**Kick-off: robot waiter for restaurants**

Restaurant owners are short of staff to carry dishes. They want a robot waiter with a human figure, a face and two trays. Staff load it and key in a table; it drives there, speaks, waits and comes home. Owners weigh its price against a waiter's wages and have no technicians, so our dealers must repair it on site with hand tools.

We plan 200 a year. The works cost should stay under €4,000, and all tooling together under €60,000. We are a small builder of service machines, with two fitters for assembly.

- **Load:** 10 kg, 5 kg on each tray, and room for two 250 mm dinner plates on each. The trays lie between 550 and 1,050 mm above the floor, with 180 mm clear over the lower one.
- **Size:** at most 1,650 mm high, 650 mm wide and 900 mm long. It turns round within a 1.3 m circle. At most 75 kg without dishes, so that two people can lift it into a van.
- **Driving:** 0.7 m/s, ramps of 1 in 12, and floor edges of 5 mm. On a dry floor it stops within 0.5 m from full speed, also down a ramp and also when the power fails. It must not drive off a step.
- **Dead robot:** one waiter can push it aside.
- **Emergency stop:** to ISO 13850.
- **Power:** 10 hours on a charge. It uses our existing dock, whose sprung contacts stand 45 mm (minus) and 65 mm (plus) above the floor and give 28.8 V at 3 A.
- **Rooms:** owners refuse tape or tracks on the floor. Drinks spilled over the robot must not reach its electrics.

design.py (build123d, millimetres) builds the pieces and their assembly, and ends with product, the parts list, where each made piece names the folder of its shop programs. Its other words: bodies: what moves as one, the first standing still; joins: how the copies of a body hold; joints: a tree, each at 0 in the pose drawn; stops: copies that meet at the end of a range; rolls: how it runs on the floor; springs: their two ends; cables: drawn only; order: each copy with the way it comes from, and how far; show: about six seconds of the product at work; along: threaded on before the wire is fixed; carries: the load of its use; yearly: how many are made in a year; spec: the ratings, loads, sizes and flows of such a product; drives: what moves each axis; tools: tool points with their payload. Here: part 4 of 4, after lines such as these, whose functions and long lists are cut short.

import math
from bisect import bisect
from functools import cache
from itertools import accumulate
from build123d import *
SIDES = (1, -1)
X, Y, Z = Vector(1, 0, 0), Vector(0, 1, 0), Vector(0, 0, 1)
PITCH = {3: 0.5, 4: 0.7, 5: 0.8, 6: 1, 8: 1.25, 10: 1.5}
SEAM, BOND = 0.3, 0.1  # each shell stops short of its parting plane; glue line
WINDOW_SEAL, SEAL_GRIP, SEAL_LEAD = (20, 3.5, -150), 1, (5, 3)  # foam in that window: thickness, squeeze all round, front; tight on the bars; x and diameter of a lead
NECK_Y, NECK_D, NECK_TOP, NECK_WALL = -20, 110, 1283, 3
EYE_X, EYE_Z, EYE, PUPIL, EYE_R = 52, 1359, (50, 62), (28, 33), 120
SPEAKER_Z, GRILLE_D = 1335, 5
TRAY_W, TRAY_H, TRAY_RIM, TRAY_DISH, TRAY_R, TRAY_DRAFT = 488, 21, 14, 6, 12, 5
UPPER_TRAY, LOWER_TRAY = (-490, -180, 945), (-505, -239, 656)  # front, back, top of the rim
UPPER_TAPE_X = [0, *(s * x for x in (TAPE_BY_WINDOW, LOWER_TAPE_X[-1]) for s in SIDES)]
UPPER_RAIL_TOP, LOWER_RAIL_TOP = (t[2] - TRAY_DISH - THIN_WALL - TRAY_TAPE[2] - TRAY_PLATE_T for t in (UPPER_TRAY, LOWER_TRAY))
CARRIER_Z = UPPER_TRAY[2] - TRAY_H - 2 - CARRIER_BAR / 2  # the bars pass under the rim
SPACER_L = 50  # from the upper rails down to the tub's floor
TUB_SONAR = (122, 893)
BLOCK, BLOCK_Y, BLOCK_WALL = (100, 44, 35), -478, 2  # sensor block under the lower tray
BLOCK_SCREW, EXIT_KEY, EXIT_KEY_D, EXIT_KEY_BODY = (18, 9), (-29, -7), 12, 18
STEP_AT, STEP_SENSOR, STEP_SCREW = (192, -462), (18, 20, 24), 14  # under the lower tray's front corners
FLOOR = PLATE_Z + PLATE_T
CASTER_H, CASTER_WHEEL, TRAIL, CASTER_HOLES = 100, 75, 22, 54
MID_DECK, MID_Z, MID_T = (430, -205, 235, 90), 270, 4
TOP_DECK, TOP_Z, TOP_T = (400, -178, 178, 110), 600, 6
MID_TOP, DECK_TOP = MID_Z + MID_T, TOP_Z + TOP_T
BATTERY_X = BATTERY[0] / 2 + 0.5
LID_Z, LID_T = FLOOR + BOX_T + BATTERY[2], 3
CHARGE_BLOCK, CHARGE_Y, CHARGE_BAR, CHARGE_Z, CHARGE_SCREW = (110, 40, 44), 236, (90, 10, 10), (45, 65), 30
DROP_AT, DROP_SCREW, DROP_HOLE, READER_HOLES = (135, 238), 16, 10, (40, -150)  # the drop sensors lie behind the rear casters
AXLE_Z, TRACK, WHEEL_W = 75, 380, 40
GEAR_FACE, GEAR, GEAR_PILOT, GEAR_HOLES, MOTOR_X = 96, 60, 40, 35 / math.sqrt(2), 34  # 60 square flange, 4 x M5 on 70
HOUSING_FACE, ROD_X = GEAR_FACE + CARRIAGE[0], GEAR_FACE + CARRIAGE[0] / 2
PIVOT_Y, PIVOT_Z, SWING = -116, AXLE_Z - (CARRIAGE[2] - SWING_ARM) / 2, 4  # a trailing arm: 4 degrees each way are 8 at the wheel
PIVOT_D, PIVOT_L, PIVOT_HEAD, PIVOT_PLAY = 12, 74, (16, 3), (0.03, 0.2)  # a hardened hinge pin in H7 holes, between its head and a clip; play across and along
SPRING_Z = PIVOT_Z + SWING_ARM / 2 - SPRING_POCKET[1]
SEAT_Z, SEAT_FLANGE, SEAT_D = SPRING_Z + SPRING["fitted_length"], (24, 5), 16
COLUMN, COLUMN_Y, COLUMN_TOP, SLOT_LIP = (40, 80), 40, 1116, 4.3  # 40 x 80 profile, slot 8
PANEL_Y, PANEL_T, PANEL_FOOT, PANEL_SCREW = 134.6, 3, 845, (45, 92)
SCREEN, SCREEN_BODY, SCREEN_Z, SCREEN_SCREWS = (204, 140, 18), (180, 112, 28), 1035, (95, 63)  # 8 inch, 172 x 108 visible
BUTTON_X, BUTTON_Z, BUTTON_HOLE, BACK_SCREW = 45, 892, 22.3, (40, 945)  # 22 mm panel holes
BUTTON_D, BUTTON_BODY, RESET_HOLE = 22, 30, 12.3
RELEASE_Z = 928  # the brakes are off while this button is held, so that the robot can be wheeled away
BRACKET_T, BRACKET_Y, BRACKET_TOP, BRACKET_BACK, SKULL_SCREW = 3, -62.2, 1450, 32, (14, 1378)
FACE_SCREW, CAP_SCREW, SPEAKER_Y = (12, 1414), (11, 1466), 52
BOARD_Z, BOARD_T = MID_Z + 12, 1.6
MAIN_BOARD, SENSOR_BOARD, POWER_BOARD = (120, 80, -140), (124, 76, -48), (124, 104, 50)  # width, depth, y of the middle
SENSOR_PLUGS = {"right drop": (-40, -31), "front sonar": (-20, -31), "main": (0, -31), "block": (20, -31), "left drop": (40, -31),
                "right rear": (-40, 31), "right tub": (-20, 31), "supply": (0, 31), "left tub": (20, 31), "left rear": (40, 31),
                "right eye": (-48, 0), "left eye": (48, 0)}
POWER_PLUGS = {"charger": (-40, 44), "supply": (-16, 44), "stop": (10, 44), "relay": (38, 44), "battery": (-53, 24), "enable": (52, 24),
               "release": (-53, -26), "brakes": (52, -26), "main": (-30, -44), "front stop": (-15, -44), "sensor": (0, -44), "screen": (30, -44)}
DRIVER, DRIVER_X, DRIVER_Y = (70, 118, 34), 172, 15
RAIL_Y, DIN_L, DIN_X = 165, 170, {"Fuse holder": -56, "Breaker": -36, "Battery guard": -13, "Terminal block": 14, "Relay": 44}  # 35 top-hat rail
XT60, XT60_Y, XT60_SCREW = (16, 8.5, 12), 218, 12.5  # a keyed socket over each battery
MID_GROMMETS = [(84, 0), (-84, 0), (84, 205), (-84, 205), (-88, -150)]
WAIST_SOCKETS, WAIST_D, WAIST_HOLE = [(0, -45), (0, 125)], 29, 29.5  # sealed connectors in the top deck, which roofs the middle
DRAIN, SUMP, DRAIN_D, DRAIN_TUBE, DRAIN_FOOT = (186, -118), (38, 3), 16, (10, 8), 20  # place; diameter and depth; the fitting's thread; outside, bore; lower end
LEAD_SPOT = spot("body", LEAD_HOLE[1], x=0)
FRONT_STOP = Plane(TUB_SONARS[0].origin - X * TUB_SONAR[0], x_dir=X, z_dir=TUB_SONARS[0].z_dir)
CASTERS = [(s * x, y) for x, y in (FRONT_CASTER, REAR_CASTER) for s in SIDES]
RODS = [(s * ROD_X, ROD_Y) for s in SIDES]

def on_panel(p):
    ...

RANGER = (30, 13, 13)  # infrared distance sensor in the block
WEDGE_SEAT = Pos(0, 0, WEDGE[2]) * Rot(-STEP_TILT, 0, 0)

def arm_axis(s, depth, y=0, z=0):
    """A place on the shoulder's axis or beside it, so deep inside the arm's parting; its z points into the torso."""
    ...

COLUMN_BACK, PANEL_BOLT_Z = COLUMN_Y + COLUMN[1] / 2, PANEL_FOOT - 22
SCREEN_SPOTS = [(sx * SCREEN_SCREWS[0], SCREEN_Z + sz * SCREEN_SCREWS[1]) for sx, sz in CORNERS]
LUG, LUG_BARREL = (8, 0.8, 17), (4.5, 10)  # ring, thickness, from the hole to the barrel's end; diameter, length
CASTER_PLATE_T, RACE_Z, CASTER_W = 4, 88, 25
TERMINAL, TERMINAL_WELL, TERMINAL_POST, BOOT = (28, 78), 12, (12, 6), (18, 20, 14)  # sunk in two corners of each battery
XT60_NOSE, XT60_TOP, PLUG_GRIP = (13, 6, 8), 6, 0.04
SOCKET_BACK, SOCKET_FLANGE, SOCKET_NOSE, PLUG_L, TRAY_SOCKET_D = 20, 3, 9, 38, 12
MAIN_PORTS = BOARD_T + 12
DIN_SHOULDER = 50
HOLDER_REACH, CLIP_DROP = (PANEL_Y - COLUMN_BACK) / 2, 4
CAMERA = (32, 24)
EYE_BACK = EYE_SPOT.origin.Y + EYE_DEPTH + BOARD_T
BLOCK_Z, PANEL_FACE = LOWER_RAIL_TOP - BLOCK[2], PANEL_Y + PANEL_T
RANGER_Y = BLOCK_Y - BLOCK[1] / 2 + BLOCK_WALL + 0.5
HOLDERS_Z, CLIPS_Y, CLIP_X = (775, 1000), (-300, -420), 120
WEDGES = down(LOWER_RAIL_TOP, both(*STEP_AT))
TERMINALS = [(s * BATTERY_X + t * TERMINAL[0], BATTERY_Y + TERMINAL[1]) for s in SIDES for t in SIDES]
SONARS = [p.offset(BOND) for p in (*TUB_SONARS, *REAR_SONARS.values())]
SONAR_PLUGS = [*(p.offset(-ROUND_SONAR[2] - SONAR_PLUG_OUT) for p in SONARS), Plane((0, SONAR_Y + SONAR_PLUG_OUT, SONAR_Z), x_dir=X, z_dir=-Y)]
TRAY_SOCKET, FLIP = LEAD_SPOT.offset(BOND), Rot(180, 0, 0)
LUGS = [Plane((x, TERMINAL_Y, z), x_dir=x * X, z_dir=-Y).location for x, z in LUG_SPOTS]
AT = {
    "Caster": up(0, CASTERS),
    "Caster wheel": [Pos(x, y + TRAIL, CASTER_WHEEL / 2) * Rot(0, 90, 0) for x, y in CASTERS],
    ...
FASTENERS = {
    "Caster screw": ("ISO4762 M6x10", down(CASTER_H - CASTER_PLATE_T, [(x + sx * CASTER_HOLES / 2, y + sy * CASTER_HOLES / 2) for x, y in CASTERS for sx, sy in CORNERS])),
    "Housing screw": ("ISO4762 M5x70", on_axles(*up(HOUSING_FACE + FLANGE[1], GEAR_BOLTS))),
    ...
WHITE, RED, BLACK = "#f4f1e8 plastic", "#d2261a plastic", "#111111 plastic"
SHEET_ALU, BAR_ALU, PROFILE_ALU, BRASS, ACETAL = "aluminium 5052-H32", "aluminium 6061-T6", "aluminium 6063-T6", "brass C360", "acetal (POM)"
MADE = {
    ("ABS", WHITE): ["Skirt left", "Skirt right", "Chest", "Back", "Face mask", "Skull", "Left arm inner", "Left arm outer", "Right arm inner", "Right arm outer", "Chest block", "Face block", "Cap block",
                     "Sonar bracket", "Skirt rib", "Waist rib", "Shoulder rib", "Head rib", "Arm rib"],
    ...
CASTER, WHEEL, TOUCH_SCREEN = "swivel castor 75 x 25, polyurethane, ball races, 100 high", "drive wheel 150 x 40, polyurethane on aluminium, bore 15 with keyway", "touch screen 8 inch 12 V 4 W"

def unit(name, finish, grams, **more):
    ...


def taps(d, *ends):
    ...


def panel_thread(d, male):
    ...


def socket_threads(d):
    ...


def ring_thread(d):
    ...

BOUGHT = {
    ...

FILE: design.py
    "Spider": unit("spider of a size 14 jaw coupling, 98 Shore A, 12.5 N m", "red plastic", 4, material="TPU"),
    "Bearing outer ring": {"bought": "BEARING 6202"}, "Bearing inner ring": {"bought": "BEARING 6202"},
    "Pivot pin": unit("hinge pin 12 x 74, hardened and ground, with head and ring groove", "steel", 69), "Pivot clip": {"bought": "DIN6799 9"},
    "Fork dowel": unit("grooved pin ISO 8745 5 x 12", "steel", 2),
    "Key": unit("parallel key DIN 6885 A 5 x 5 x 12", "steel", 2),
    "Wheel hub": unit(WHEEL, "aluminium", 430), "Tyre": unit(WHEEL, "#c8781e rubber", 260),
    "Wheel washer": unit("thick washer 6.4 x 22 x 3", "zinc steel", 8),
    "Rubber stop": unit("rubber buffer ring 8 x 28 x 7.5, NBR, 90 Shore A", "black rubber", 5, material="rubber NBR"),
    "Battery": unit("sealed lead-acid battery 12 V 20 Ah", "dark grey plastic", 6000),
    "Terminal boot": unit("battery terminal boot", "black rubber", 3, material="rubber"),
    "Bar sleeve": unit("brass spacer sleeve 6 x 4.3 x 15", "brass", 2, material=BRASS), "Bar washer": {"bought": "DIN137 M4"},
    "Ring lug": unit("ring lug M4, tinned copper, for 1 mm2, with insulated barrel", "tin", 1, material="copper"),
    "Battery socket": unit("XT60 panel connector, keyed, 30 A", "yellow plastic", 8), "Battery plug": unit("XT60 plug, keyed, with shrouded contacts, 30 A", "yellow plastic", 5),
    "Waist socket": unit("sealed round panel connector 29 mm, keyed, 26 ways, two of them 25 A", "black plastic", 35, threads=socket_threads(WAIST_D)),
    "Waist plug": unit("sealed round plug 29 mm, keyed, 26 ways, two of them 25 A", "black plastic", 45, threads=ring_thread(WAIST_D)),
    "Waist nut": unit("panel nut M29 x 1", "black plastic", 3, threads=panel_thread(WAIST_D, False)),
    "Drain fitting": unit("flush bulkhead fitting M16 x 1 with sealing ring and push-in collet for a 10 tube", "black plastic", 6, material=ACETAL, threads=panel_thread(DRAIN_D, True)),
    "Drain nut": unit("panel nut M16 x 1", "black plastic", 2, threads=panel_thread(DRAIN_D, False)),
    "Drain tube": unit("nylon tube 10 x 8, cut to length", "white plastic", 12, material="PA6"),
    "Tray socket": unit("M12 panel connector, keyed, 8 ways", "nickel", 12, threads=socket_threads(TRAY_SOCKET_D)),
    "Tray plug": unit("M12 plug, keyed, 8 ways", "black plastic", 12, threads=ring_thread(TRAY_SOCKET_D)),
    "Sonar plug": unit("PH plug, keyed, 4 ways", "white plastic", 1),
    "Step sensor": unit("time-of-flight distance sensor 5 V 0.35 W, 2 degree beam, with switched output", "black plastic", 6),
    "Drop sensor": unit("infrared drop sensor 5 V 0.1 W", "black plastic", 12),
    "Grommet": unit("snap bushing 30 x 26", "black plastic", 3, material="PA6"),
    "Hole plug": unit("snap hole plug 12", WHITE, 1, material="PA6"),
    "Chest seal": unit("self-adhesive closed-cell foam tape 3 x 2", "white rubber", 1, material="foam"),
    "Back seal": unit("self-adhesive closed-cell foam tape 3 x 2", "white rubber", 1, material="foam"),
    "Screen seal": unit("self-adhesive closed-cell foam tape 12 x 3", "black rubber", 3, material="foam"),
    "Tray tape": unit("double-sided acrylic foam tape 25 x 1", "black rubber", 4, material="foam"),
    "Cable holder": unit("cable tie on a self-adhesive stand-off mount", "black plastic", 4, material="PA6"),
    "Cable clip": unit("self-adhesive cable clip 4 mm", "black plastic", 1, material="PA6"),
    "Tube plug": unit("ribbed tube plug 20 x 20", "black plastic", 2, material="LDPE"), "Cross plug": unit("ribbed tube plug 40 x 40", "black plastic", 7, material="LDPE"),
    "Crush sleeve": unit("spacer sleeve 8 x 5.3 x 18", "zinc steel", 4),
    "Bar rest": unit("spacer sleeve 12 x 6.4 x 20", "zinc steel", 13),
    "Main board": unit("single-board computer 12 V 6 W with 3.3 V logic, CAN, audio amplifier and 2.4 GHz wireless", "green plastic", 130),
    "Motor driver": unit("brushless servo driver 24 V 10 A, CAN, with enable input, high-side brake output and following-error trip", "black paint", 300),
    "Mounting rail": unit("top-hat rail 35 x 7.5 x 170", "zinc steel", 55),
    "Fuse holder": unit("rail fuse holder with fuse 20 A", "grey plastic", 60),
    "Breaker": unit("circuit breaker 16 A DC", "white plastic", 110),
    "Battery guard": unit("rail low-voltage disconnect 24 V 30 A, draws 1.5 mA; starts switched on, trips at 22 V, and after a trip closes at 25 V", "grey plastic", 90),
    "Terminal block": unit("distribution terminal block, 2 poles, 40 A", "grey plastic", 70),
    "Relay": unit("rail relay, coil 24 V 1 W, contact 25 A", "blue plastic", 130),
    "Front sonar": unit("ultrasonic ranger 5 V 0.1 W, two 16 mm transducers", "aluminium", 20),
    "Round sonar": unit("ultrasonic sensor 5 V 0.1 W, 22 mm, with adhesive ring", "black plastic", 15),
    "Slot nut": unit("T-slot nut M8, slot 8, with spring ball", "zinc steel", 14, threads=taps(8, ((0, 0, 3), (0, 0, -5.5)))),
    "Screen": unit(TOUCH_SCREEN, "black plastic", 620, threads=taps(4, *(((x, z - SCREEN_Z, 0), (x, z - SCREEN_Z, 10)) for x, z in SCREEN_SPOTS))),
    "Screen glass": unit(TOUCH_SCREEN, "#1c3fa8 plastic", 50),
    "Stop button": unit("emergency stop switch 22 mm, 40 mm head, 2 NC 6 A", "red plastic", 70, threads=panel_thread(BUTTON_D, True)),
    "Power switch": unit("latching push switch 22 mm, 24 V 20 A", "#2850d2 plastic", 50, threads=panel_thread(BUTTON_D, True)),
    "Button nut": unit("panel nut M22 x 1", "nickel", 4, threads=panel_thread(BUTTON_D, False)),
    "Infrared ranger": unit("infrared distance sensor 5 V 0.15 W, 100 to 800 mm", "black plastic", 4),
    "Block window": unit("infrared-pass filter of black acrylic, 88 x 20 x 1", "#050505 plastic", 2, material="acrylic"),
    "Exit key": unit("momentary push switch 12 mm", "black plastic", 6, threads=panel_thread(EXIT_KEY_D, True)),
    "Reset button": unit("momentary push switch 12 mm, 24 V 2 A", "green plastic", 8, threads=panel_thread(EXIT_KEY_D, True)),
    "Release button": unit("momentary push switch 12 mm, 24 V 2 A", "yellow plastic", 8, threads=panel_thread(EXIT_KEY_D, True)),
    **{name: unit("panel nut M12 x 1", "nickel", 2, threads=panel_thread(EXIT_KEY_D, False)) for name in ("Key nut", "Reset nut", "Release nut", "Socket nut")},
    "Tub spacer": unit("hexagon spacer M5 x 50, tapped both ends", "zinc steel", 18, threads=taps(5, ((0, 0, 0), (0, 0, 12)), ((0, 0, SPACER_L), (0, 0, SPACER_L - 12)))),
    "Positioning camera": unit("infrared ceiling-marker camera 5 V 1.5 W", "black plastic", 60),
    "Speaker": unit("boxed speaker 4 ohm 3 W", "black plastic", 60),
    "Dinner plate": unit("dinner plate 250", "#fbf8ee paint", 600, material="porcelain", prop=True),
}
PIECES = {name: {"folder": name.lower().replace(" ", "_"), "material": material, "finish": finish} for (material, finish), names in MADE.items() for name in names}
PIECES |= BOUGHT | {name: {"bought": size} for name, (size, _) in FASTENERS.items()}
PIECES["Tub screw"]["finish"] = "blackened steel"
for name in ("Skirt screw", "Torso screw"):
    PIECES[name] = unit("flanged button screw M4 x 10, ISO 7380-2", "blackened steel", 1.5, threads=[{"male": True, "d": 4, "pitch": PITCH[4], "from": [0, 0, 0], "to": [0, 0, -10]}])


def copies(name, *numbers):
    return [f"{name}-{k}" for k in numbers or range(1, len(FASTENERS[name][1]) + 1)]


def share(name, k, each=1):
    """The k-th set of a piece's copies: 0 is the left one."""
    return copies(name, *range(k * each + 1, (k + 1) * each + 1))


def put(names, way=Z, travel=40, **more):
    return {"put": [names] if isinstance(names, str) else names, "from": [round(v, 5) for v in way], "travel": travel, **more}


def lead_in(names, *moves):
    """A way in of several straight moves, from the place outward."""
    return {"put": [names] if isinstance(names, str) else names, "path": [[round(v, 5) for v in move] for move in moves]}


def drive_in(name, *numbers):
    """Fasteners go in along their axes; those that point the same way share a step."""
    size, places = FASTENERS[name]
    steps = {}
    for k in numbers or range(1, len(places) + 1):
        way = Plane(places[k - 1]).z_dir * (-1 if size.startswith(("STUD", "STANDOFF")) else 1)
        steps.setdefault(tuple(round(v, 5) + 0 for v in way), []).append(f"{name}-{k}")
    length = float(size.split("x")[1]) if "x" in size else 10
    return [put(names, way, length + 2) for way, names in steps.items()]


def group(name, first, *steps):
    return {"group": name, "steps": [{"put": [first] if isinstance(first, str) else first}, *steps]}


def where(name, keep):
    return [k for k, at in enumerate(FASTENERS[name][1], 1) if keep(at.position)]


def drive_order(k, side, out):
    inner, outer = ([f"Bearing inner ring-{2 * k + j}", f"Bearing outer ring-{2 * k + j}"] for j in (1, 2))
    one, two = lambda name: f"{name}-{k + 1}", lambda name: share(name, k, 2)
    return [group(f"{side} axle", one("Axle"), put(inner, -out, 35), put(one("Bearing sleeve"), out, 60), put(outer, out, 40), put(f"Key-{2 * k + 1}", -Z, 6), put(two("Coupling")[1], -out, 15)),
            group(f"{side} motor", [one("Gearmotor"), one("Gearmotor shaft")], put(two("Coupling")[0], out, 15), put(one("Spider"), out, 15)),
            group(f"{side} fork", one("Pivot fork"), put(two("Fork dowel"), Z, 15)),
            group(f"{side} carriage", one("Carriage"), put(two("Bush")[0], X, 22), put(two("Bush")[1], -X, 22), put(f"@{side} fork", -Z, 32),
                  put(one("Pivot pin"), -out, PIVOT_L + 2), put(one("Pivot clip"), Z, 16)),
            group(f"{side} drive", one("Bearing housing"), put(f"@{side} axle", -out, 70), put(f"@{side} carriage", -out, 35), put(f"@{side} motor", -out, 35),
                  *drive_in("Housing screw", *range(4 * k + 1, 4 * k + 5)), put(one("Wheel spacer"), out, 25), put(f"Key-{2 * k + 2}", -Z, 6),
                  put([one("Wheel hub"), one("Tyre")], out, 45), put(one("Wheel washer"), out, 5), *drive_in("Wheel screw", k + 1)),
            put(f"@{side} drive", Z, 150)]


def arm_order(k, side):
    out = -Plane(arm_axis(SIDES[k], 0)).z_dir
    return [group(f"{side} arm", f"{side} arm inner-1", put([f"Arm plate-{k + 1}", f"Wrist plate-{k + 1}"], out, 25), put(f"Arm rib-{k + 1}", out, 10), put(f"{side} arm outer-1", out, 10)),
            put(f"Shoulder disc-{k + 1}", out, 30), put(f"@{side} arm", out, 40), *drive_in("Shoulder bolt", *range(3 * k + 1, 3 * k + 4)), put(share("Hole plug", k, 3), out, 6),
            *drive_in("Wrist screw", k + 1)]


def sonar_order(k):
    return [put(f"Round sonar-{k}", SONARS[k - 1].z_dir, 22), put(f"Sonar plug-{k}", -SONARS[k - 1].z_dir, 6)]


FOUR, TWO = (1, 2, 3, 4), (1, 2)
TAPES = share("Tray tape", 0, len(AT["Tray tape"]))
UPPER_TAPES, LOWER_TAPES = TAPES[:len(UPPER_TAPE_X)], TAPES[len(UPPER_TAPE_X):]
ORDER = [
    {"put": ["Bottom plate-1"]}, put(copies("Caster bracket", *FOUR)),
    *(put([f"Caster {part}-{k}" for part in ("plate", "fork", "wheel")], -Z, 80) for k in FOUR), *drive_in("Caster screw"),
    group("battery box", "Battery box-1", *drive_in("Box stud")), put("@battery box"), *drive_in("Box nut"), put(copies("Tie rod"), Z, 15), *drive_in("Lid nut", 3, 4),
    put(copies("Drop sensor", *TWO)), *drive_in("Drop screw"), put(copies("Lower pillar", *FOUR)), *drive_in("Pillar screw", *FOUR),
    # The drives are lowered over their rods; the nuts then draw the springs down
    *drive_in("Guide rod"), put(copies("Rubber stop", *TWO), Z, 150), *drive_order(0, "left", X), *drive_order(1, "right", -X), *drive_in("Fork screw"),
    put(copies("Spring", *TWO), Z, 115), put(copies("Spring seat", *TWO), Z, 110), *(put(copies("Preload nut", k, k + 2), Z, 36) for k in TWO),
    put(copies("Splash guard", *TWO), Z, 130), *drive_in("Guard screw"),
    # Each battery gets its leads and boots on the bench, and is plugged in under the deck
    *(group(f"battery {k}", f"Battery-{k}", put(share("Terminal boot", k - 1, 2), Z, 14)) for k in TWO), put("@battery 1", Z, 190), put("@battery 2", Z, 190),
    put("Battery lid-1", Z, 22), *drive_in("Lid nut", *TWO),
    group("charging contacts", "Charging block-1", put(copies("Charging bar", *TWO), Y, 10), put(copies("Bar sleeve", *FOUR), -Y), put(copies("Ring lug", *TWO), -Y), put(copies("Bar washer", *FOUR), -Y),
          put(copies("Bar screw"), -Y, 50)),
    put("@charging contacts", Y), *drive_in("Charger screw"),
    group("middle deck", "Middle deck-1", *drive_in("Board standoff"), put(copies("Grommet", *range(1, 6))), put(copies("Motor driver", *TWO)), put("Mounting rail-1"), *drive_in("Deck screw"),
          put(copies("Battery socket", *TWO)), *drive_in("Socket screw"), *(put(f"{name}-1", Z, 10) for name in DIN_X), put(["Main board-1", "Sensor board-1", "Power board-1"]), *drive_in("Board screw"),
          put(copies("Neck post", 7, 8, 9, 10)), *drive_in("Post screw", 7, 8, 9, 10)),
    *drive_in("Pillar stud"), put("@middle deck"), put(copies("Upper pillar", *FOUR), Z, 20), put(copies("Battery plug", *TWO), -Z, 10),
    group("drip tray", "Drip tray-1", put("Drain fitting-1"), put("Drain nut-1", -Z), put("Drain tube-1", -Z, 16)), put("@drip tray", Z, 600), *drive_in("Post screw", 11, 12, 13, 14),
    *(group(f"carrier gusset {k}", f"Carrier gusset-{k}", *drive_in("Carrier nut", k), put(f"Bar rest-{k}", s * X), *drive_in("Carrier bolt", k)) for k, s in zip(TWO, SIDES)),
    group("column", "Top deck-1", put(copies("Waist socket", *TWO)), put(copies("Waist nut", *TWO), -Z, 16), put("Column-1"), *drive_in("Column screw", *TWO), put(copies("Slot nut", *FOUR), Z, 420),
          put("Column gusset-1", X), put("Column gusset-2", -X), *drive_in("Slot screw", *FOUR), *drive_in("Gusset bolt"), *drive_in("Gusset nut"),
          put(copies("Hip tab", *range(1, 9))), *drive_in("Tab screw"), put(copies("Slot nut", 5, 6, 7, 8, 13), Z, 330), put(copies("Slot nut", 9, 10, 11, 12), Z, 225),
          put("@carrier gusset 1", X), put("@carrier gusset 2", -X), *drive_in("Slot screw", 5, 6, 7, 8), put(copies("Cable holder", *TWO), -Y), put("Cable holder-3", Y)),
    put("@column"), *drive_in("Pillar screw", 5, 6, 7, 8), put("Waist plug-1", Z, 12),
    group("shoulders", "Shoulder beam-1", *drive_in("Shoulder nut"), put("Grommet-7", Z, 10), put(copies("Neck post", *FOUR)), *drive_in("Post screw", *FOUR)), put("@shoulders"), *drive_in("Column screw", 3, 4),
    group("sonar bracket", "Sonar bracket-1", *drive_in("Sonar insert")),
    group("red panel", "Skirt front-1", put(["Left lap strip-1", "Right lap strip-1"], Y), put("@sonar bracket", Y), put("Front sonar-1", Y, 20), *drive_in("Sonar screw"), put("Sonar plug-5", Y, 6),
          put("Tray socket-1", LEAD_SPOT.z_dir, 22), put("Socket nut-1", -LEAD_SPOT.z_dir, 20)),
    put("@red panel", -Y, 130), *drive_in("Skirt screw", *where("Skirt screw", on_panel)),
    group("left skirt", "Skirt left-1", put("Skirt rib-1", -X, 10), *sonar_order(3)), put("@left skirt", X, 290),
    group("right skirt", "Skirt right-1", *sonar_order(4)), put("@right skirt", -X, 290),
    *drive_in("Skirt screw", *where("Skirt screw", lambda p: not on_panel(p))),
    group("chest block", "Chest block-1", *drive_in("Block insert", *TWO)),
    group("chest", "Chest-1", put("@chest block", Y), put(copies("Waist rib", *TWO) + copies("Shoulder rib", *TWO), Y, 10), put("Chest seal-1", -Z, 10)), put("@chest", -Y, 200),
    *drive_in("Chest screw"), *drive_in("Torso screw", *where("Torso screw", lambda p: p.Y < 0)),
    group("tray frame", "Cross tube-1", put(copies("Carrier bar", *TWO), Y), put(copies("Tray post", *TWO), -Z), put(copies("Tray rail", *FOUR), -Y),
          put(copies("Tube plug", *TWO), -Y, 12), put(copies("Tube plug", 3, 4), -Z, 12), put("Cross plug-1", X, 12), put("Cross plug-2", -X, 12), put("Window seal-1", Y, 235)),
    lead_in("@tray frame", 2 * Z, -280 * Y), *drive_in("Carrier screw"), put(copies("Carrier shim", *TWO), Z, 32),
    group("sensor block", "Sensor block-1", put("Exit key-1", -Z, 22), put("Key nut-1", Z, 35), put("Infrared ranger-1"), put("Block window-1", -Y, 5)),
    *(group(f"step sensor {k}", f"Step wedge-{k}", *drive_in("Step insert", 2 * k - 1, 2 * k), put(f"Step sensor-{k}", Plane(WEDGES[k - 1] * WEDGE_SEAT).z_dir),
            *drive_in("Step screw", 2 * k - 1, 2 * k)) for k in TWO),
    group("hanger", "Hanger-1", *drive_in("Tray stud", 5, 6, 7, 8), *drive_in("Block stud"), put("@sensor block", -Z), *drive_in("Block nut"),
          *drive_in("Step stud"), put("@step sensor 1", -Z), put("@step sensor 2", -Z), *drive_in("Step nut"), put(copies("Cable clip", *FOUR), -Z)),
    lead_in("@hanger", 28 * Z, -230 * Y), put(copies("Crush sleeve", 5, 6, 7, 8), -Z, 28), *drive_in("Shelf nut"), *drive_in("Hanger screw"), *drive_in("Hanger bolt"),
    put(copies("Crush sleeve", 9, 10, 11, 12), Y, 32), put(copies("Wrist tab", *TWO), Y, 14),
    *(lead_in(f"Hanger nut-{k}", 12 * Y, 100 * s * X) for k, s in zip(TWO, SIDES)), *drive_in("Hanger nut", 3, 4), put(LOWER_TAPES, Z, 10), put("Lower tray-1", Z, 15), put("Tray plug-1", LEAD_SPOT.z_dir, 12),
    group("tray plate", "Tray plate-1", *drive_in("Tray stud", *FOUR)), put("@tray plate", Z, 30), put(copies("Crush sleeve", *FOUR), -Z, 28), put(copies("Tub spacer", *FOUR), -Z, 10),
    put(UPPER_TAPES, Z, 10), put("Upper tray-1", Z, 20),
    group("tub", "Tub-1", *sonar_order(1), *sonar_order(2), put("Stop plate-1", -FRONT_STOP.z_dir, 35), put("Stop button-2", FRONT_STOP.z_dir, 35), put("Button nut-3", -FRONT_STOP.z_dir, 30)),
    lead_in("@tub", -12 * Z, -240 * Y), *drive_in("Tub screw"),
    *arm_order(0, "Left"), *arm_order(1, "Right"),
    group("control panel", "Control panel-1", *drive_in("Panel standoff"), put("Grommet-6", Z, 10), put(["Screen-1", "Screen glass-1"], Y), *drive_in("Screen screw"), put("Screen seal-1", Y, 20),
          put(["Stop button-1", "Power switch-1", "Reset button-1", "Release button-1"], Y, 35), put([*copies("Button nut", *TWO), "Reset nut-1", "Release nut-1"], -Y, 30)),
    put("@control panel", Y, 60), *drive_in("Panel screw"), *drive_in("Slot screw", 9), lead_in("Waist plug-2", 90 * Z, 150 * Y),
    group("neck", "Collar-1", put("Neck-1", Z, 70)), put("@neck", Z, 180),
    group("head bracket", "Head bracket-1", put("Grommet-8", Z, 10), put("Positioning camera-1"), *drive_in("Head screw", *TWO), put(copies("Neck post", 5, 6), Y), *drive_in("Post screw", 5, 6)),
    put("@head bracket"), *drive_in("Neck screw"), put("Speaker-1", Y), *drive_in("Head screw", 3, 4),
    *(group(f"eye {k}", f"Eye lens-{k}", put(f"Pupil-{k}", -Y, 12), put(f"Eye board-{k}", Y, 10), *drive_in("Eye screw", 2 * k - 1, 2 * k)) for k in TWO),
    group("face block", "Face block-1", *drive_in("Block insert", 3, 4)), group("face", "Face mask-1", put("@eye 1", Y), put("@eye 2", Y), put("@face block", Y), put(copies("Head rib", *TWO), Y, 10)),
    put("@face", -Y, 70), *drive_in("Face screw"),
    group("cap block", "Cap block-1", *drive_in("Cap insert")), group("cap", "Cap-1", put("@cap block", -Z)), put("@cap", Z, 60), *drive_in("Cap screw"),
    put("Skull-1", Y, 130), *drive_in("Skull screw"), group("back", "Back-1", put("Back seal-1", -Z, 10)), put("@back", Y, 200),
    *drive_in("Torso screw", *where("Torso screw", lambda p: p.Y > 0)), put(copies("Dinner plate", *FOUR), Z, 10),
]


def joined(how, *pairs):
    return [[a, b, how] for a, b in pairs]


JOINS = [
    # MIG fillet welds
    *joined("weld", *((c, "Bottom plate-1") for c in copies("Caster bracket", *FOUR)), ("Tray rail-3", "Tray post-1"), ("Tray rail-4", "Tray post-2"),
            *((c, "Cross tube-1") for name in ("Carrier bar", "Tray post", "Tray rail") for c in copies(name, *TWO))),
    *joined("press", *((f"{name}-{k + 1}", f"{seat}-{k // 2 + 1}") for name, seat in (("Bush", "Carriage"), ("Bearing inner ring", "Axle"), ("Fork dowel", "Pivot fork")) for k in range(4)),
            *zip(copies("Tube plug", *FOUR), ("Tray rail-3", "Tray rail-4", "Tray post-1", "Tray post-2")), *((c, "Cross tube-1") for c in copies("Cross plug", *TWO))),
    # Self-clinching studs, standoffs and nuts
    *joined("press", *((c, "Battery box-1") for c in copies("Box stud")), *((c, "Middle deck-1") for c in copies("Board standoff")), *((c, "Control panel-1") for c in copies("Panel standoff")),
            *((c, "Tray plate-1" if k < 4 else "Hanger-1") for k, c in enumerate(copies("Tray stud") + copies("Block stud") + copies("Step stud"))),
            *zip(copies("Carrier nut"), copies("Carrier gusset", *TWO)), *((c, "Shoulder beam-1") for c in copies("Shoulder nut"))),
    # The bushings snap in by small barbs, which are left off
    *joined("press", *zip(copies("Grommet", *range(1, 9)), ["Middle deck-1"] * 5 + ["Control panel-1", "Shoulder beam-1", "Head bracket-1"])),
    # Foam on the carrier bars, the drain tube in its collet, plugs in their sockets, and boots on their terminals
    *joined("press", ("Drain tube-1", "Drain fitting-1"), *(("Window seal-1", c) for c in copies("Carrier bar", *TWO)), *zip(copies("Sonar plug", *FOUR, 5), [*copies("Round sonar", *FOUR), "Front sonar-1"]),
            *zip(copies("Battery plug", *TWO), copies("Battery socket", *TWO)), *((f"Terminal boot-{k + 1}", f"Battery-{k // 2 + 1}") for k in range(4))),
    # The knurled inserts are melted in with a hot tip
    *joined("press", *((c, "Chest block-1" if k < 2 else "Face block-1") for k, c in enumerate(copies("Block insert"))), *((c, "Cap block-1") for c in copies("Cap insert")),
            *((c, "Sonar bracket-1") for c in copies("Sonar insert")), *((c, f"Step wedge-{k // 2 + 1}") for k, c in enumerate(copies("Step insert")))),
    *joined("clamp", *zip(copies("Coupling", *FOUR), ("Gearmotor shaft-1", "Axle-1", "Gearmotor shaft-2", "Axle-2"))),
    *joined("snap", *((f"{name}-1", "Mounting rail-1") for name in DIN_X), *((c, f"{side} arm outer-1") for k, side in enumerate(("Left", "Right")) for c in share("Hole plug", k, 3))),
    *joined("glue", ("Chest block-1", "Chest-1"), ("Face block-1", "Face mask-1"), ("Cap block-1", "Cap-1"), ("Neck-1", "Collar-1"),
            *((c, face) for c in UPPER_TAPES for face in ("Tray plate-1", "Upper tray-1")), *((c, face) for c in LOWER_TAPES for face in ("Hanger-1", "Lower tray-1")),
            *((c, "Column-1") for c in copies("Cable holder", 1, 2, 3)), *((c, "Hanger-1") for c in copies("Cable clip", *FOUR)),
            *((f"{name}-1", "Skirt front-1") for name in ("Left lap strip", "Right lap strip", "Sonar bracket")), ("Skirt rib-1", "Skirt left-1"), ("Chest seal-1", "Chest-1"), ("Back seal-1", "Back-1"),
            ("Screen seal-1", "Screen-1"),
            *((f"{rib}-{k}", seat) for rib, seat in (("Waist rib", "Chest-1"), ("Shoulder rib", "Chest-1"), ("Head rib", "Face mask-1")) for k in TWO),
            *((f"Arm rib-{k}", f"{side} arm {half}-1") for k, side in zip(TWO, ("Left", "Right")) for half in ("inner", "outer")),
            ("Stop plate-1", "Tub-1"), ("Infrared ranger-1", "Sensor block-1"), ("Block window-1", "Sensor block-1"), *zip(copies("Round sonar", *FOUR), ("Tub-1", "Tub-1", "Skirt left-1", "Skirt right-1")),
            *(pair for k, side in zip(TWO, ("Left", "Right")) for pair in ((f"{side} arm outer-1", f"{side} arm inner-1"), (f"Arm plate-{k}", f"{side} arm inner-1"), (f"Wrist plate-{k}", f"{side} arm inner-1"),
                                                                             (f"Eye lens-{k}", "Face mask-1"), (f"Pupil-{k}", f"Eye lens-{k}")))),
    *joined("rests", *((f"Dinner plate-{k}", "Upper tray-1" if k < 3 else "Lower tray-1") for k in FOUR)),
]

BODIES, JOINTS, STOPS = {"body": ["Bottom plate-1"]}, [], []
for k, (side, s) in enumerate(zip(("left", "right"), SIDES)):
    BODIES[f"{side} carriage"] = [c for name, each in (("Carriage", 1), ("Bush", 2), ("Gearmotor", 1), ("Bearing housing", 1), ("Bearing sleeve", 1), ("Bearing outer ring", 2), ("Housing screw", 4)) for c in share(name, k, each)]
    BODIES[f"{side} wheel"] = [*share("Bearing inner ring", k, 2), *share("Key", k, 2), *share("Coupling", k, 2),
                               *(f"{name}-{k + 1}" for name in ("Axle", "Gearmotor shaft", "Spider", "Wheel spacer", "Wheel hub", "Tyre", "Wheel washer", "Wheel screw"))]
    # The floor holds each carriage in mid-travel against its spring; it sinks only where the floor falls away
    JOINTS += [{"name": f"{side} suspension", "type": "hinge", "on": "body", "moves": f"{side} carriage", "at": [s * ROD_X, PIVOT_Y, PIVOT_Z], "axis": [1, 0, 0], "range": [-SWING, SWING], "holds_by": "load"},
               {"name": f"{side} wheel", "type": "hinge", "on": f"{side} carriage", "moves": f"{side} wheel", "at": [s * TRACK / 2, 0, AXLE_Z], "axis": [1, 0, 0]}]
    STOPS += [{"joint": f"{side} suspension", "at": at, "between": [f"Carriage-{k + 1}", f"{stop}-{k + 1}"]} for at, stop in ((SWING, "Spring seat"), (-SWING, "Rubber stop"))]
for k, (x, y) in enumerate(CASTERS, 1):
    BODIES |= {f"caster fork {k}": [f"Caster fork-{k}"], f"caster wheel {k}": [f"Caster wheel-{k}"]}
    JOINTS += [{"name": f"caster swivel {k}", "type": "hinge", "on": "body", "moves": f"caster fork {k}", "at": [x, y, RACE_Z], "axis": [0, 0, 1]},
               {"name": f"caster wheel {k}", "type": "hinge", "on": f"caster fork {k}", "moves": f"caster wheel {k}", "at": [x, y + TRAIL, CASTER_WHEEL / 2], "axis": [1, 0, 0]}]


# ---------------------------------------------------------------- harness
def lead(d, colour, *corners, start="body"):
    """A cable along straight runs, with round corners."""
    corners, through = [Vector(c) for c in corners], []
    for k, (a, b) in enumerate(zip(corners, corners[1:])):
        way, first, last = (b - a).normalized(), k == 0, k == len(corners) - 2
        back = min(4.5 * d, (b - a).length / (1 if first or last else 2))
        points = [a if first else a + way * back, b if last else b - way * back]
        through += [[start if first else "body", [round(v, 2) for v in p], [round(v, 4) for v in way]] for p in points[:1 + ((points[1] - points[0]).length > 1)]]
    return {"d": d, "finish": f"{colour} rubber", "through": through}


def over(a, b, z):
    """Up from a, across at height z, and down to b."""
    return [a, (a[0], a[1], z), (b[0], b[1], z), b]


def hop(a, b, height):
    return over(a, b, MID_TOP + height)


def through_deck(x, y, b, height):
    """Up through a bushing of the middle deck, and over to b."""
    return hop((x, y, MID_Z - 35), b, height)


def plug(board, plugs, name, offset=0):
    return plugs[name][0] + offset, board[2] + plugs[name][1], BOARD_Z + BOARD_T


def sensor(name):
    return plug(SENSOR_BOARD, SENSOR_PLUGS, name)


def power(name, offset=0):
    return plug(POWER_BOARD, POWER_PLUGS, name, offset)


def main(x, y=30):
    return x, MAIN_BOARD[2] + y, BOARD_Z + MAIN_PORTS


def din(name, y, x=0):
    return DIN_X[name] + x, RAIL_Y + y, MID_TOP + DIN_SHOULDER


def driver(s, x, y):
    return s * (DRIVER_X + x), y, MID_TOP + DRIVER[2]


def battery_pin(x):
    return x, XT60_Y, MID_TOP + XT60_TOP


def pigtail(x, y, colour):
    """From a battery's terminal boot to its plug."""
    middle, top = math.copysign(BATTERY_X, x), LID_Z - TERMINAL_WELL + BOOT[2]
    pin = middle + math.copysign(XT60[0] / 4, x - middle)
    return lead(4, colour, (x, y, top), (x, y, top + 12), (pin, XT60_Y, top + 34), (pin, XT60_Y, MID_TOP - 2 * XT60[2]))


def behind(plane, *depths):
    return [plane.origin - plane.z_dir * depth for depth in depths]


FRONT_LANE, REAR_LANE = COLUMN_Y - COLUMN[1] / 2 - HOLDER_REACH, COLUMN_BACK + HOLDER_REACH


def trunk(k, d, colour, a, dx, dy, *onward):
    """Two leads: from the middle deck to a waist socket (0 in front, 1 behind), and from its plug along the column and onward."""
    y, lane, top = WAIST_SOCKETS[k][1] + dy, (FRONT_LANE, REAR_LANE)[k] + dy, DECK_TOP + SOCKET_FLANGE + PLUG_L
    return [lead(d, colour, a, (a[0], a[1], MID_TOP + 166), (dx, y, TOP_Z - 70), (dx, y, DECK_TOP - SOCKET_BACK)),
            lead(d, colour, (dx, y, top), (dx, y, top + 25), (dx, lane, HOLDERS_Z[0] - 35), *onward)]


def to_head(colour, a, dx, dy, *onward):
    return trunk(0, 4, colour, a, dx, dy, (dx, FRONT_LANE + dy, HOLDERS_Z[1] + 30), (dx, NECK_Y + dy, COLUMN_TOP - 30), *onward)

def to_button(colour, a, s, dx, dy, z):
    bay = COLUMN_BACK + 10
    return trunk(1, 4, colour, a, dx, dy, (dx, REAR_LANE + dy, PANEL_FOOT + 16), (s * 18, bay, z), (s * BUTTON_X, bay, z), (s * BUTTON_X, PANEL_FACE - BUTTON_BODY, z))


def to_screen(colour, a, dx):
    return trunk(1, 4, colour, a, dx, 7, (dx, REAR_LANE + 7, SCREEN_Z - SCREEN_BODY[1] / 2))


UNDER_SHELF, RANGER_BACK = LOWER_RAIL_TOP - CLIP_DROP, RANGER_Y + RANGER[1]


def side_leads(k, s, side):
    """The leads of the rear and front sonars have loops, so that a skirt can be stood aside and unplugged."""
    outlet, lane, (x, y) = MOTOR_X + 34, MID_GROMMETS[k][0], MID_GROMMETS[2 + k]
    motor = lambda d, y, end, height: lead(d, "black", (s * outlet, y, 135), (s * 126, y, 135), (s * 126, y, 195), *through_deck(lane, y, end, height), start=f"{side} carriage")
    rear, tub, step = behind(SONAR_PLUGS[2 + k], 0, 25), s * SEAL_LEAD[0], (WEDGES[k] * WEDGE_SEAT * Pos(-s * STEP_SENSOR[1] / 2, 0, STEP_SENSOR[2] / 2)).position
    lug = (LUGS[k] * Pos(LUG[2], 0, LUG_BARREL[0] / 2)).position
    return [motor(6, -6, driver(s, -22, -16), 76), motor(4, 2, driver(s, -22, -4), 64), motor(3, 8, power("brakes", 2 * s), 56),
            lead(4, "red", *hop(din("Relay", -32, 8 * s), driver(s, -22, 44), 111 + 8 * k)),
            lead(4, "black", *hop(din("Terminal block", -4, 6 * s), driver(s, -22, 32), 124)),
            lead(3, "grey", *hop(main(s * 44), driver(s, -22, -30), 56)),
            lead(3, "yellow", *hop(power("enable", 2 * s), driver(s, -22, 20), 98)),
            lead(4, "black" if s > 0 else "red", *hop(battery_pin(s * (BATTERY_X + XT60[0] / 4)), din("Terminal block" if s > 0 else "Fuse holder", 32), 91)),
            lead(3, "grey", (s * DROP_AT[0], DROP_AT[1], FLOOR + 20), (s * DROP_AT[0], DROP_AT[1], 125), *through_deck(x + 7 * s, y + 4, sensor(f"{side} drop"), 130)),
            lead(3, "grey", *rear, (rear[1].X, rear[1].Y, 135), (x + 16 * s, y - 5, 135), *through_deck(x + 5 * s, y - 5, sensor(f"{side} rear"), 118)),
            lead(3, "red" if s > 0 else "black", lug, (s * 72, lug.Y, lug.Z), (s * 78, lug.Y - 8, 90), (s * 88, CHARGE_Y - 2, 130),
                 *through_deck(x, y + 7, power("charger", 2.5 * s), 134 + 4 * k)),
            lead(3, "grey", step, step - 20 * s * X, (s * (CLIP_X + 20), STEP_AT[1], UNDER_SHELF), (s * 100, STEP_AT[1], UNDER_SHELF), (s * 60, -438, UNDER_SHELF),
                 (s * 4.5, -438, UNDER_SHELF), (s * 4.5, -464, UNDER_SHELF), (s * 4.5, RANGER_BACK, BLOCK_Z + 12)),
            *trunk(0, SEAL_LEAD[1], "grey", sensor(f"{side} tub"), tub, -7, (tub, FRONT_LANE - 7, CARRIER_Z), (tub, -165, CARRIER_Z), (tub, -195, 888), (tub, -300, 888),
                   (s * TUB_SONAR[0], -385, 900), *behind(SONAR_PLUGS[k], 16, 0)),
            *to_head("grey", sensor(f"{side} eye"), 8.5 * s, 0, (8.5 * s, NECK_Y, 1310), (s * EYE_X, NECK_Y, EYE_Z), (s * EYE_X, EYE_BACK, EYE_Z))]


CABLES = [
    *side_leads(0, 1, "left"), *side_leads(1, -1, "right"),
    *(pigtail(x, y, colour) for (x, y), colour in zip(TERMINALS, ("black", "red") * 2)),
    lead(4, "blue", *hop(battery_pin(BATTERY_X - XT60[0] / 4), battery_pin(XT60[0] / 4 - BATTERY_X), 30)),
    lead(4, "red", *hop(din("Fuse holder", -32), din("Breaker", 32), 101)),
    lead(4, "red", *hop(din("Breaker", -32), din("Battery guard", 32, -5), 112)),
    *to_button("red", din("Battery guard", -32), 1, 1, -7, BUTTON_Z + 3), *to_button("red", din("Terminal block", -32, 5), 1, 7, -3, BUTTON_Z - 3),
    lead(3, "black", *hop(din("Battery guard", 32, 5), din("Terminal block", 20, 6), 84)),
    *to_button("grey", power("stop"), -1, -7, -3, BUTTON_Z),
    *trunk(0, SEAL_LEAD[1], "grey", power("front stop"), 0, 0, (0, FRONT_LANE, CARRIER_Z), (0, -165, CARRIER_Z), (0, -195, 888), (0, -300, 888),
           *behind(FRONT_STOP, BUTTON_BODY + 20, BUTTON_BODY)),
    lead(3, "grey", *((x, PANEL_FACE - 15, BUTTON_Z) for x in (BUTTON_D / 2 - 1 - BUTTON_X, 1 - EXIT_KEY_D / 2))),
    *trunk(1, 3, "yellow", power("release"), 0, 0, (0, REAR_LANE, RELEASE_Z), (0, PANEL_FACE - EXIT_KEY_BODY, RELEASE_Z)),
    lead(5, "grey", *hop(din("Terminal block", -16, -6), power("supply"), 84)),
    lead(4, "red", *hop(din("Terminal block", 10, -4), din("Relay", 32), 106)),
    lead(3, "red", *hop(power("battery"), din("Breaker", -26, -5), 96)),
    lead(4, "grey", *hop(power("relay"), din("Relay", -27), 71)),
    lead(4, "grey", *hop(power("main"), main(-36), 91)),
    lead(3, "grey", *hop(power("sensor"), sensor("supply"), 46)),
    lead(3, "grey", *hop(main(0), sensor("main"), 46)),
    *to_screen("black", power("screen"), 4), *to_screen("grey", main(24), -4),
    *to_head("black", main(12), 4, 7, (4, NECK_Y + 7, 1310), (44, NECK_Y, 1400), (44, NECK_Y, BRACKET_TOP + 12), (CAMERA[0] / 2, NECK_Y, BRACKET_TOP + 12)),
    *to_head("black", main(-12), -4, 7, (-4, NECK_Y + 7, SPEAKER_Z + 16), (-4, SPEAKER_Y, SPEAKER_Z + 16)),
    lead(3, "grey", *behind(SONAR_PLUGS[4], 0, 40), (-30, -160, 130), (*MID_GROMMETS[4], 130), *through_deck(*MID_GROMMETS[4], sensor("front sonar"), 76)[1:]),
    lead(4, "grey", sensor("block"), (*sensor("block")[:2], TOP_Z - 110), *behind(TRAY_SOCKET, 70, SOCKET_BACK)),
    lead(4, "grey", *behind(TRAY_SOCKET, -SOCKET_FLANGE - PLUG_L, -60), (0, -272, UNDER_SHELF), (0, -462, UNDER_SHELF), (0, RANGER_BACK, BLOCK_Z + 12)),
    lead(2, "grey", *over((-8, RANGER_Y + RANGER[1] / 2, BLOCK_Z + BLOCK_WALL + BOND + RANGER[2]), (EXIT_KEY[0], BLOCK_Y + EXIT_KEY[1], BLOCK_Z + EXIT_KEY_BODY), BLOCK_Z + 25)),
]

product = {
    "name": "Humanoid two-tray waiter robot",
    "yearly": 200,
    "pieces": PIECES,
    "bodies": BODIES,
    "joins": JOINS,
    "joints": JOINTS,
    "stops": STOPS,
    "springs": [{"copy": f"Spring-{k + 1}", "from": [("left carriage", "right carriage")[k], [x, y, SPRING_Z]], "to": ["body", [x, y, SEAT_Z]]} for k, (x, y) in enumerate(RODS)],
    # 0.19 N m x 30 x 0.75 at the wheel; 89 rpm is 0.7 m/s. Each brake holds 4.5 N m at its wheel without current: 120 N together, against 64 N on a ramp of 1 in 12.
    # Laden, the brakes alone stop it from 0.7 m/s in 230 on the level and in 410 down that ramp, with 0.1 s of delay; a stronger brake would lift the rear casters.
    "drives": [{"joint": f"{side} wheel", "by": [f"Gearmotor-{k}", f"Gearmotor shaft-{k}"], "rated": 4.3, "peak": 8, "speed": 534, "brake": True} for k, side in zip(TWO, ("left", "right"))],
    "rolls": {"along": [0, -1, 0], "wheels": [["left wheel", "Tyre-1"], ["right wheel", "Tyre-2"], *([f"caster wheel {k}", f"Caster wheel-{k}"] for k in FOUR)]},
    "tools": [{"on": name, "at": [0, (tray[0] + tray[1]) / 2, tray[2] - TRAY_DISH], "payload_kg": 5} for name, tray in (("Upper tray-1", UPPER_TRAY), ("Lower tray-1", LOWER_TRAY))],
    "carries": [{"on": [name], "newtons": 49} for name in ("Upper tray-1", "Lower tray-1")],
    # 24 V, 16 A: two batteries, in series at their sockets > fuse 20 A > breaker > battery guard > power switch > terminal block (2.5 mm2).
    # The sensor board reads the batteries' voltage, and the robot docks at 23.5 V; at 22 V the guard cuts off every load until it is charged. The guard stays live with the switch off, so the robot starts at any charge above that.
    # Charging, 28.8 V, 3 A: bars > ring lugs > the power board's fuse and diode > breaker (1 mm2), ahead of guard and switch; a divider tells the main board that it is docked.
    # 24 V drives, 2 x 3.3 A, peak 2 x 7 A: terminal block > relay > each motor driver (2 x 2.5 mm2) > its motor (3 x 1.5 mm2); each encoder and its Hall sensors > that driver (screened).
    # Brakes, 2 x 0.21 A: each driver's brake output > its enable lead > a diode on the power board > its brake.
    # Brake release: breaker > fuse 1 A > release button > a second diode to each brake. It works with the stop button in, the switch off or the guard tripped; about 25 N then wheel the robot.
    # Stop, first channel: one contact of each stop button, in series > a self-holding relay on the power board, which only the reset button sets > the drive relay's coil (40 mA) > the main board's enable.
    # Stop, second channel: their other contacts, in series > both drivers' enable inputs. Either channel alone takes the torque away and lets the brakes fall; so does silence on the CAN bus.
    # A wheel that is held back trips its driver's following error within 0.1 s, and both drives stop until reset.
    # After a reset 22 ohm fill the drivers' capacitors before the relay closes; on a shorted bus a PTC fuse of 0.2 A cuts that resistor off.
    # The bus voltage is read too: if it does not rise the relay stays open, and if it stays up after a stop the relay has welded, and the robot does not start.
    # 12 V, 1.2 A of 2: power board > main board and screen. The main board has CAN to each driver, and the leads of screen, camera, speaker and sensor board; both boards divide their signals down to its 3.3 V.
    # 5 V, 0.7 A of 1: power board > sensor board > front sonar, two tub sonars, two rear sonars, two step sensors, two drop sensors, ranger with exit key, and two eye boards.
    # The step sensors see the floor 515 ahead of the front casters and 57 outside them. Laden and with 0.1 s of delay, a stop from 0.7 m/s takes 240 on dry tile, 330 at a friction of 0.3 and 445 at 0.2.
    # It backs at 0.1 m/s, behind the drop sensors.
    # The two waist connectors are keyed differently. Leads are drawn to the boards' and drivers' sockets without the plugs
    "cables": CABLES,
    "order": ORDER,
    "show": [{"light": True, "seconds": 0.6}, {"move": {"roll": 900}, "seconds": 2.3},
             {"move": {f"caster swivel {k}": 180 for k in FOUR}, "seconds": 0.8}, {"move": {"roll": 700}, "seconds": 2.3}],
    "spec": {"size": [574, None, 1500], "grams": 68000, "volts": 24, "run_hours": 10},
}
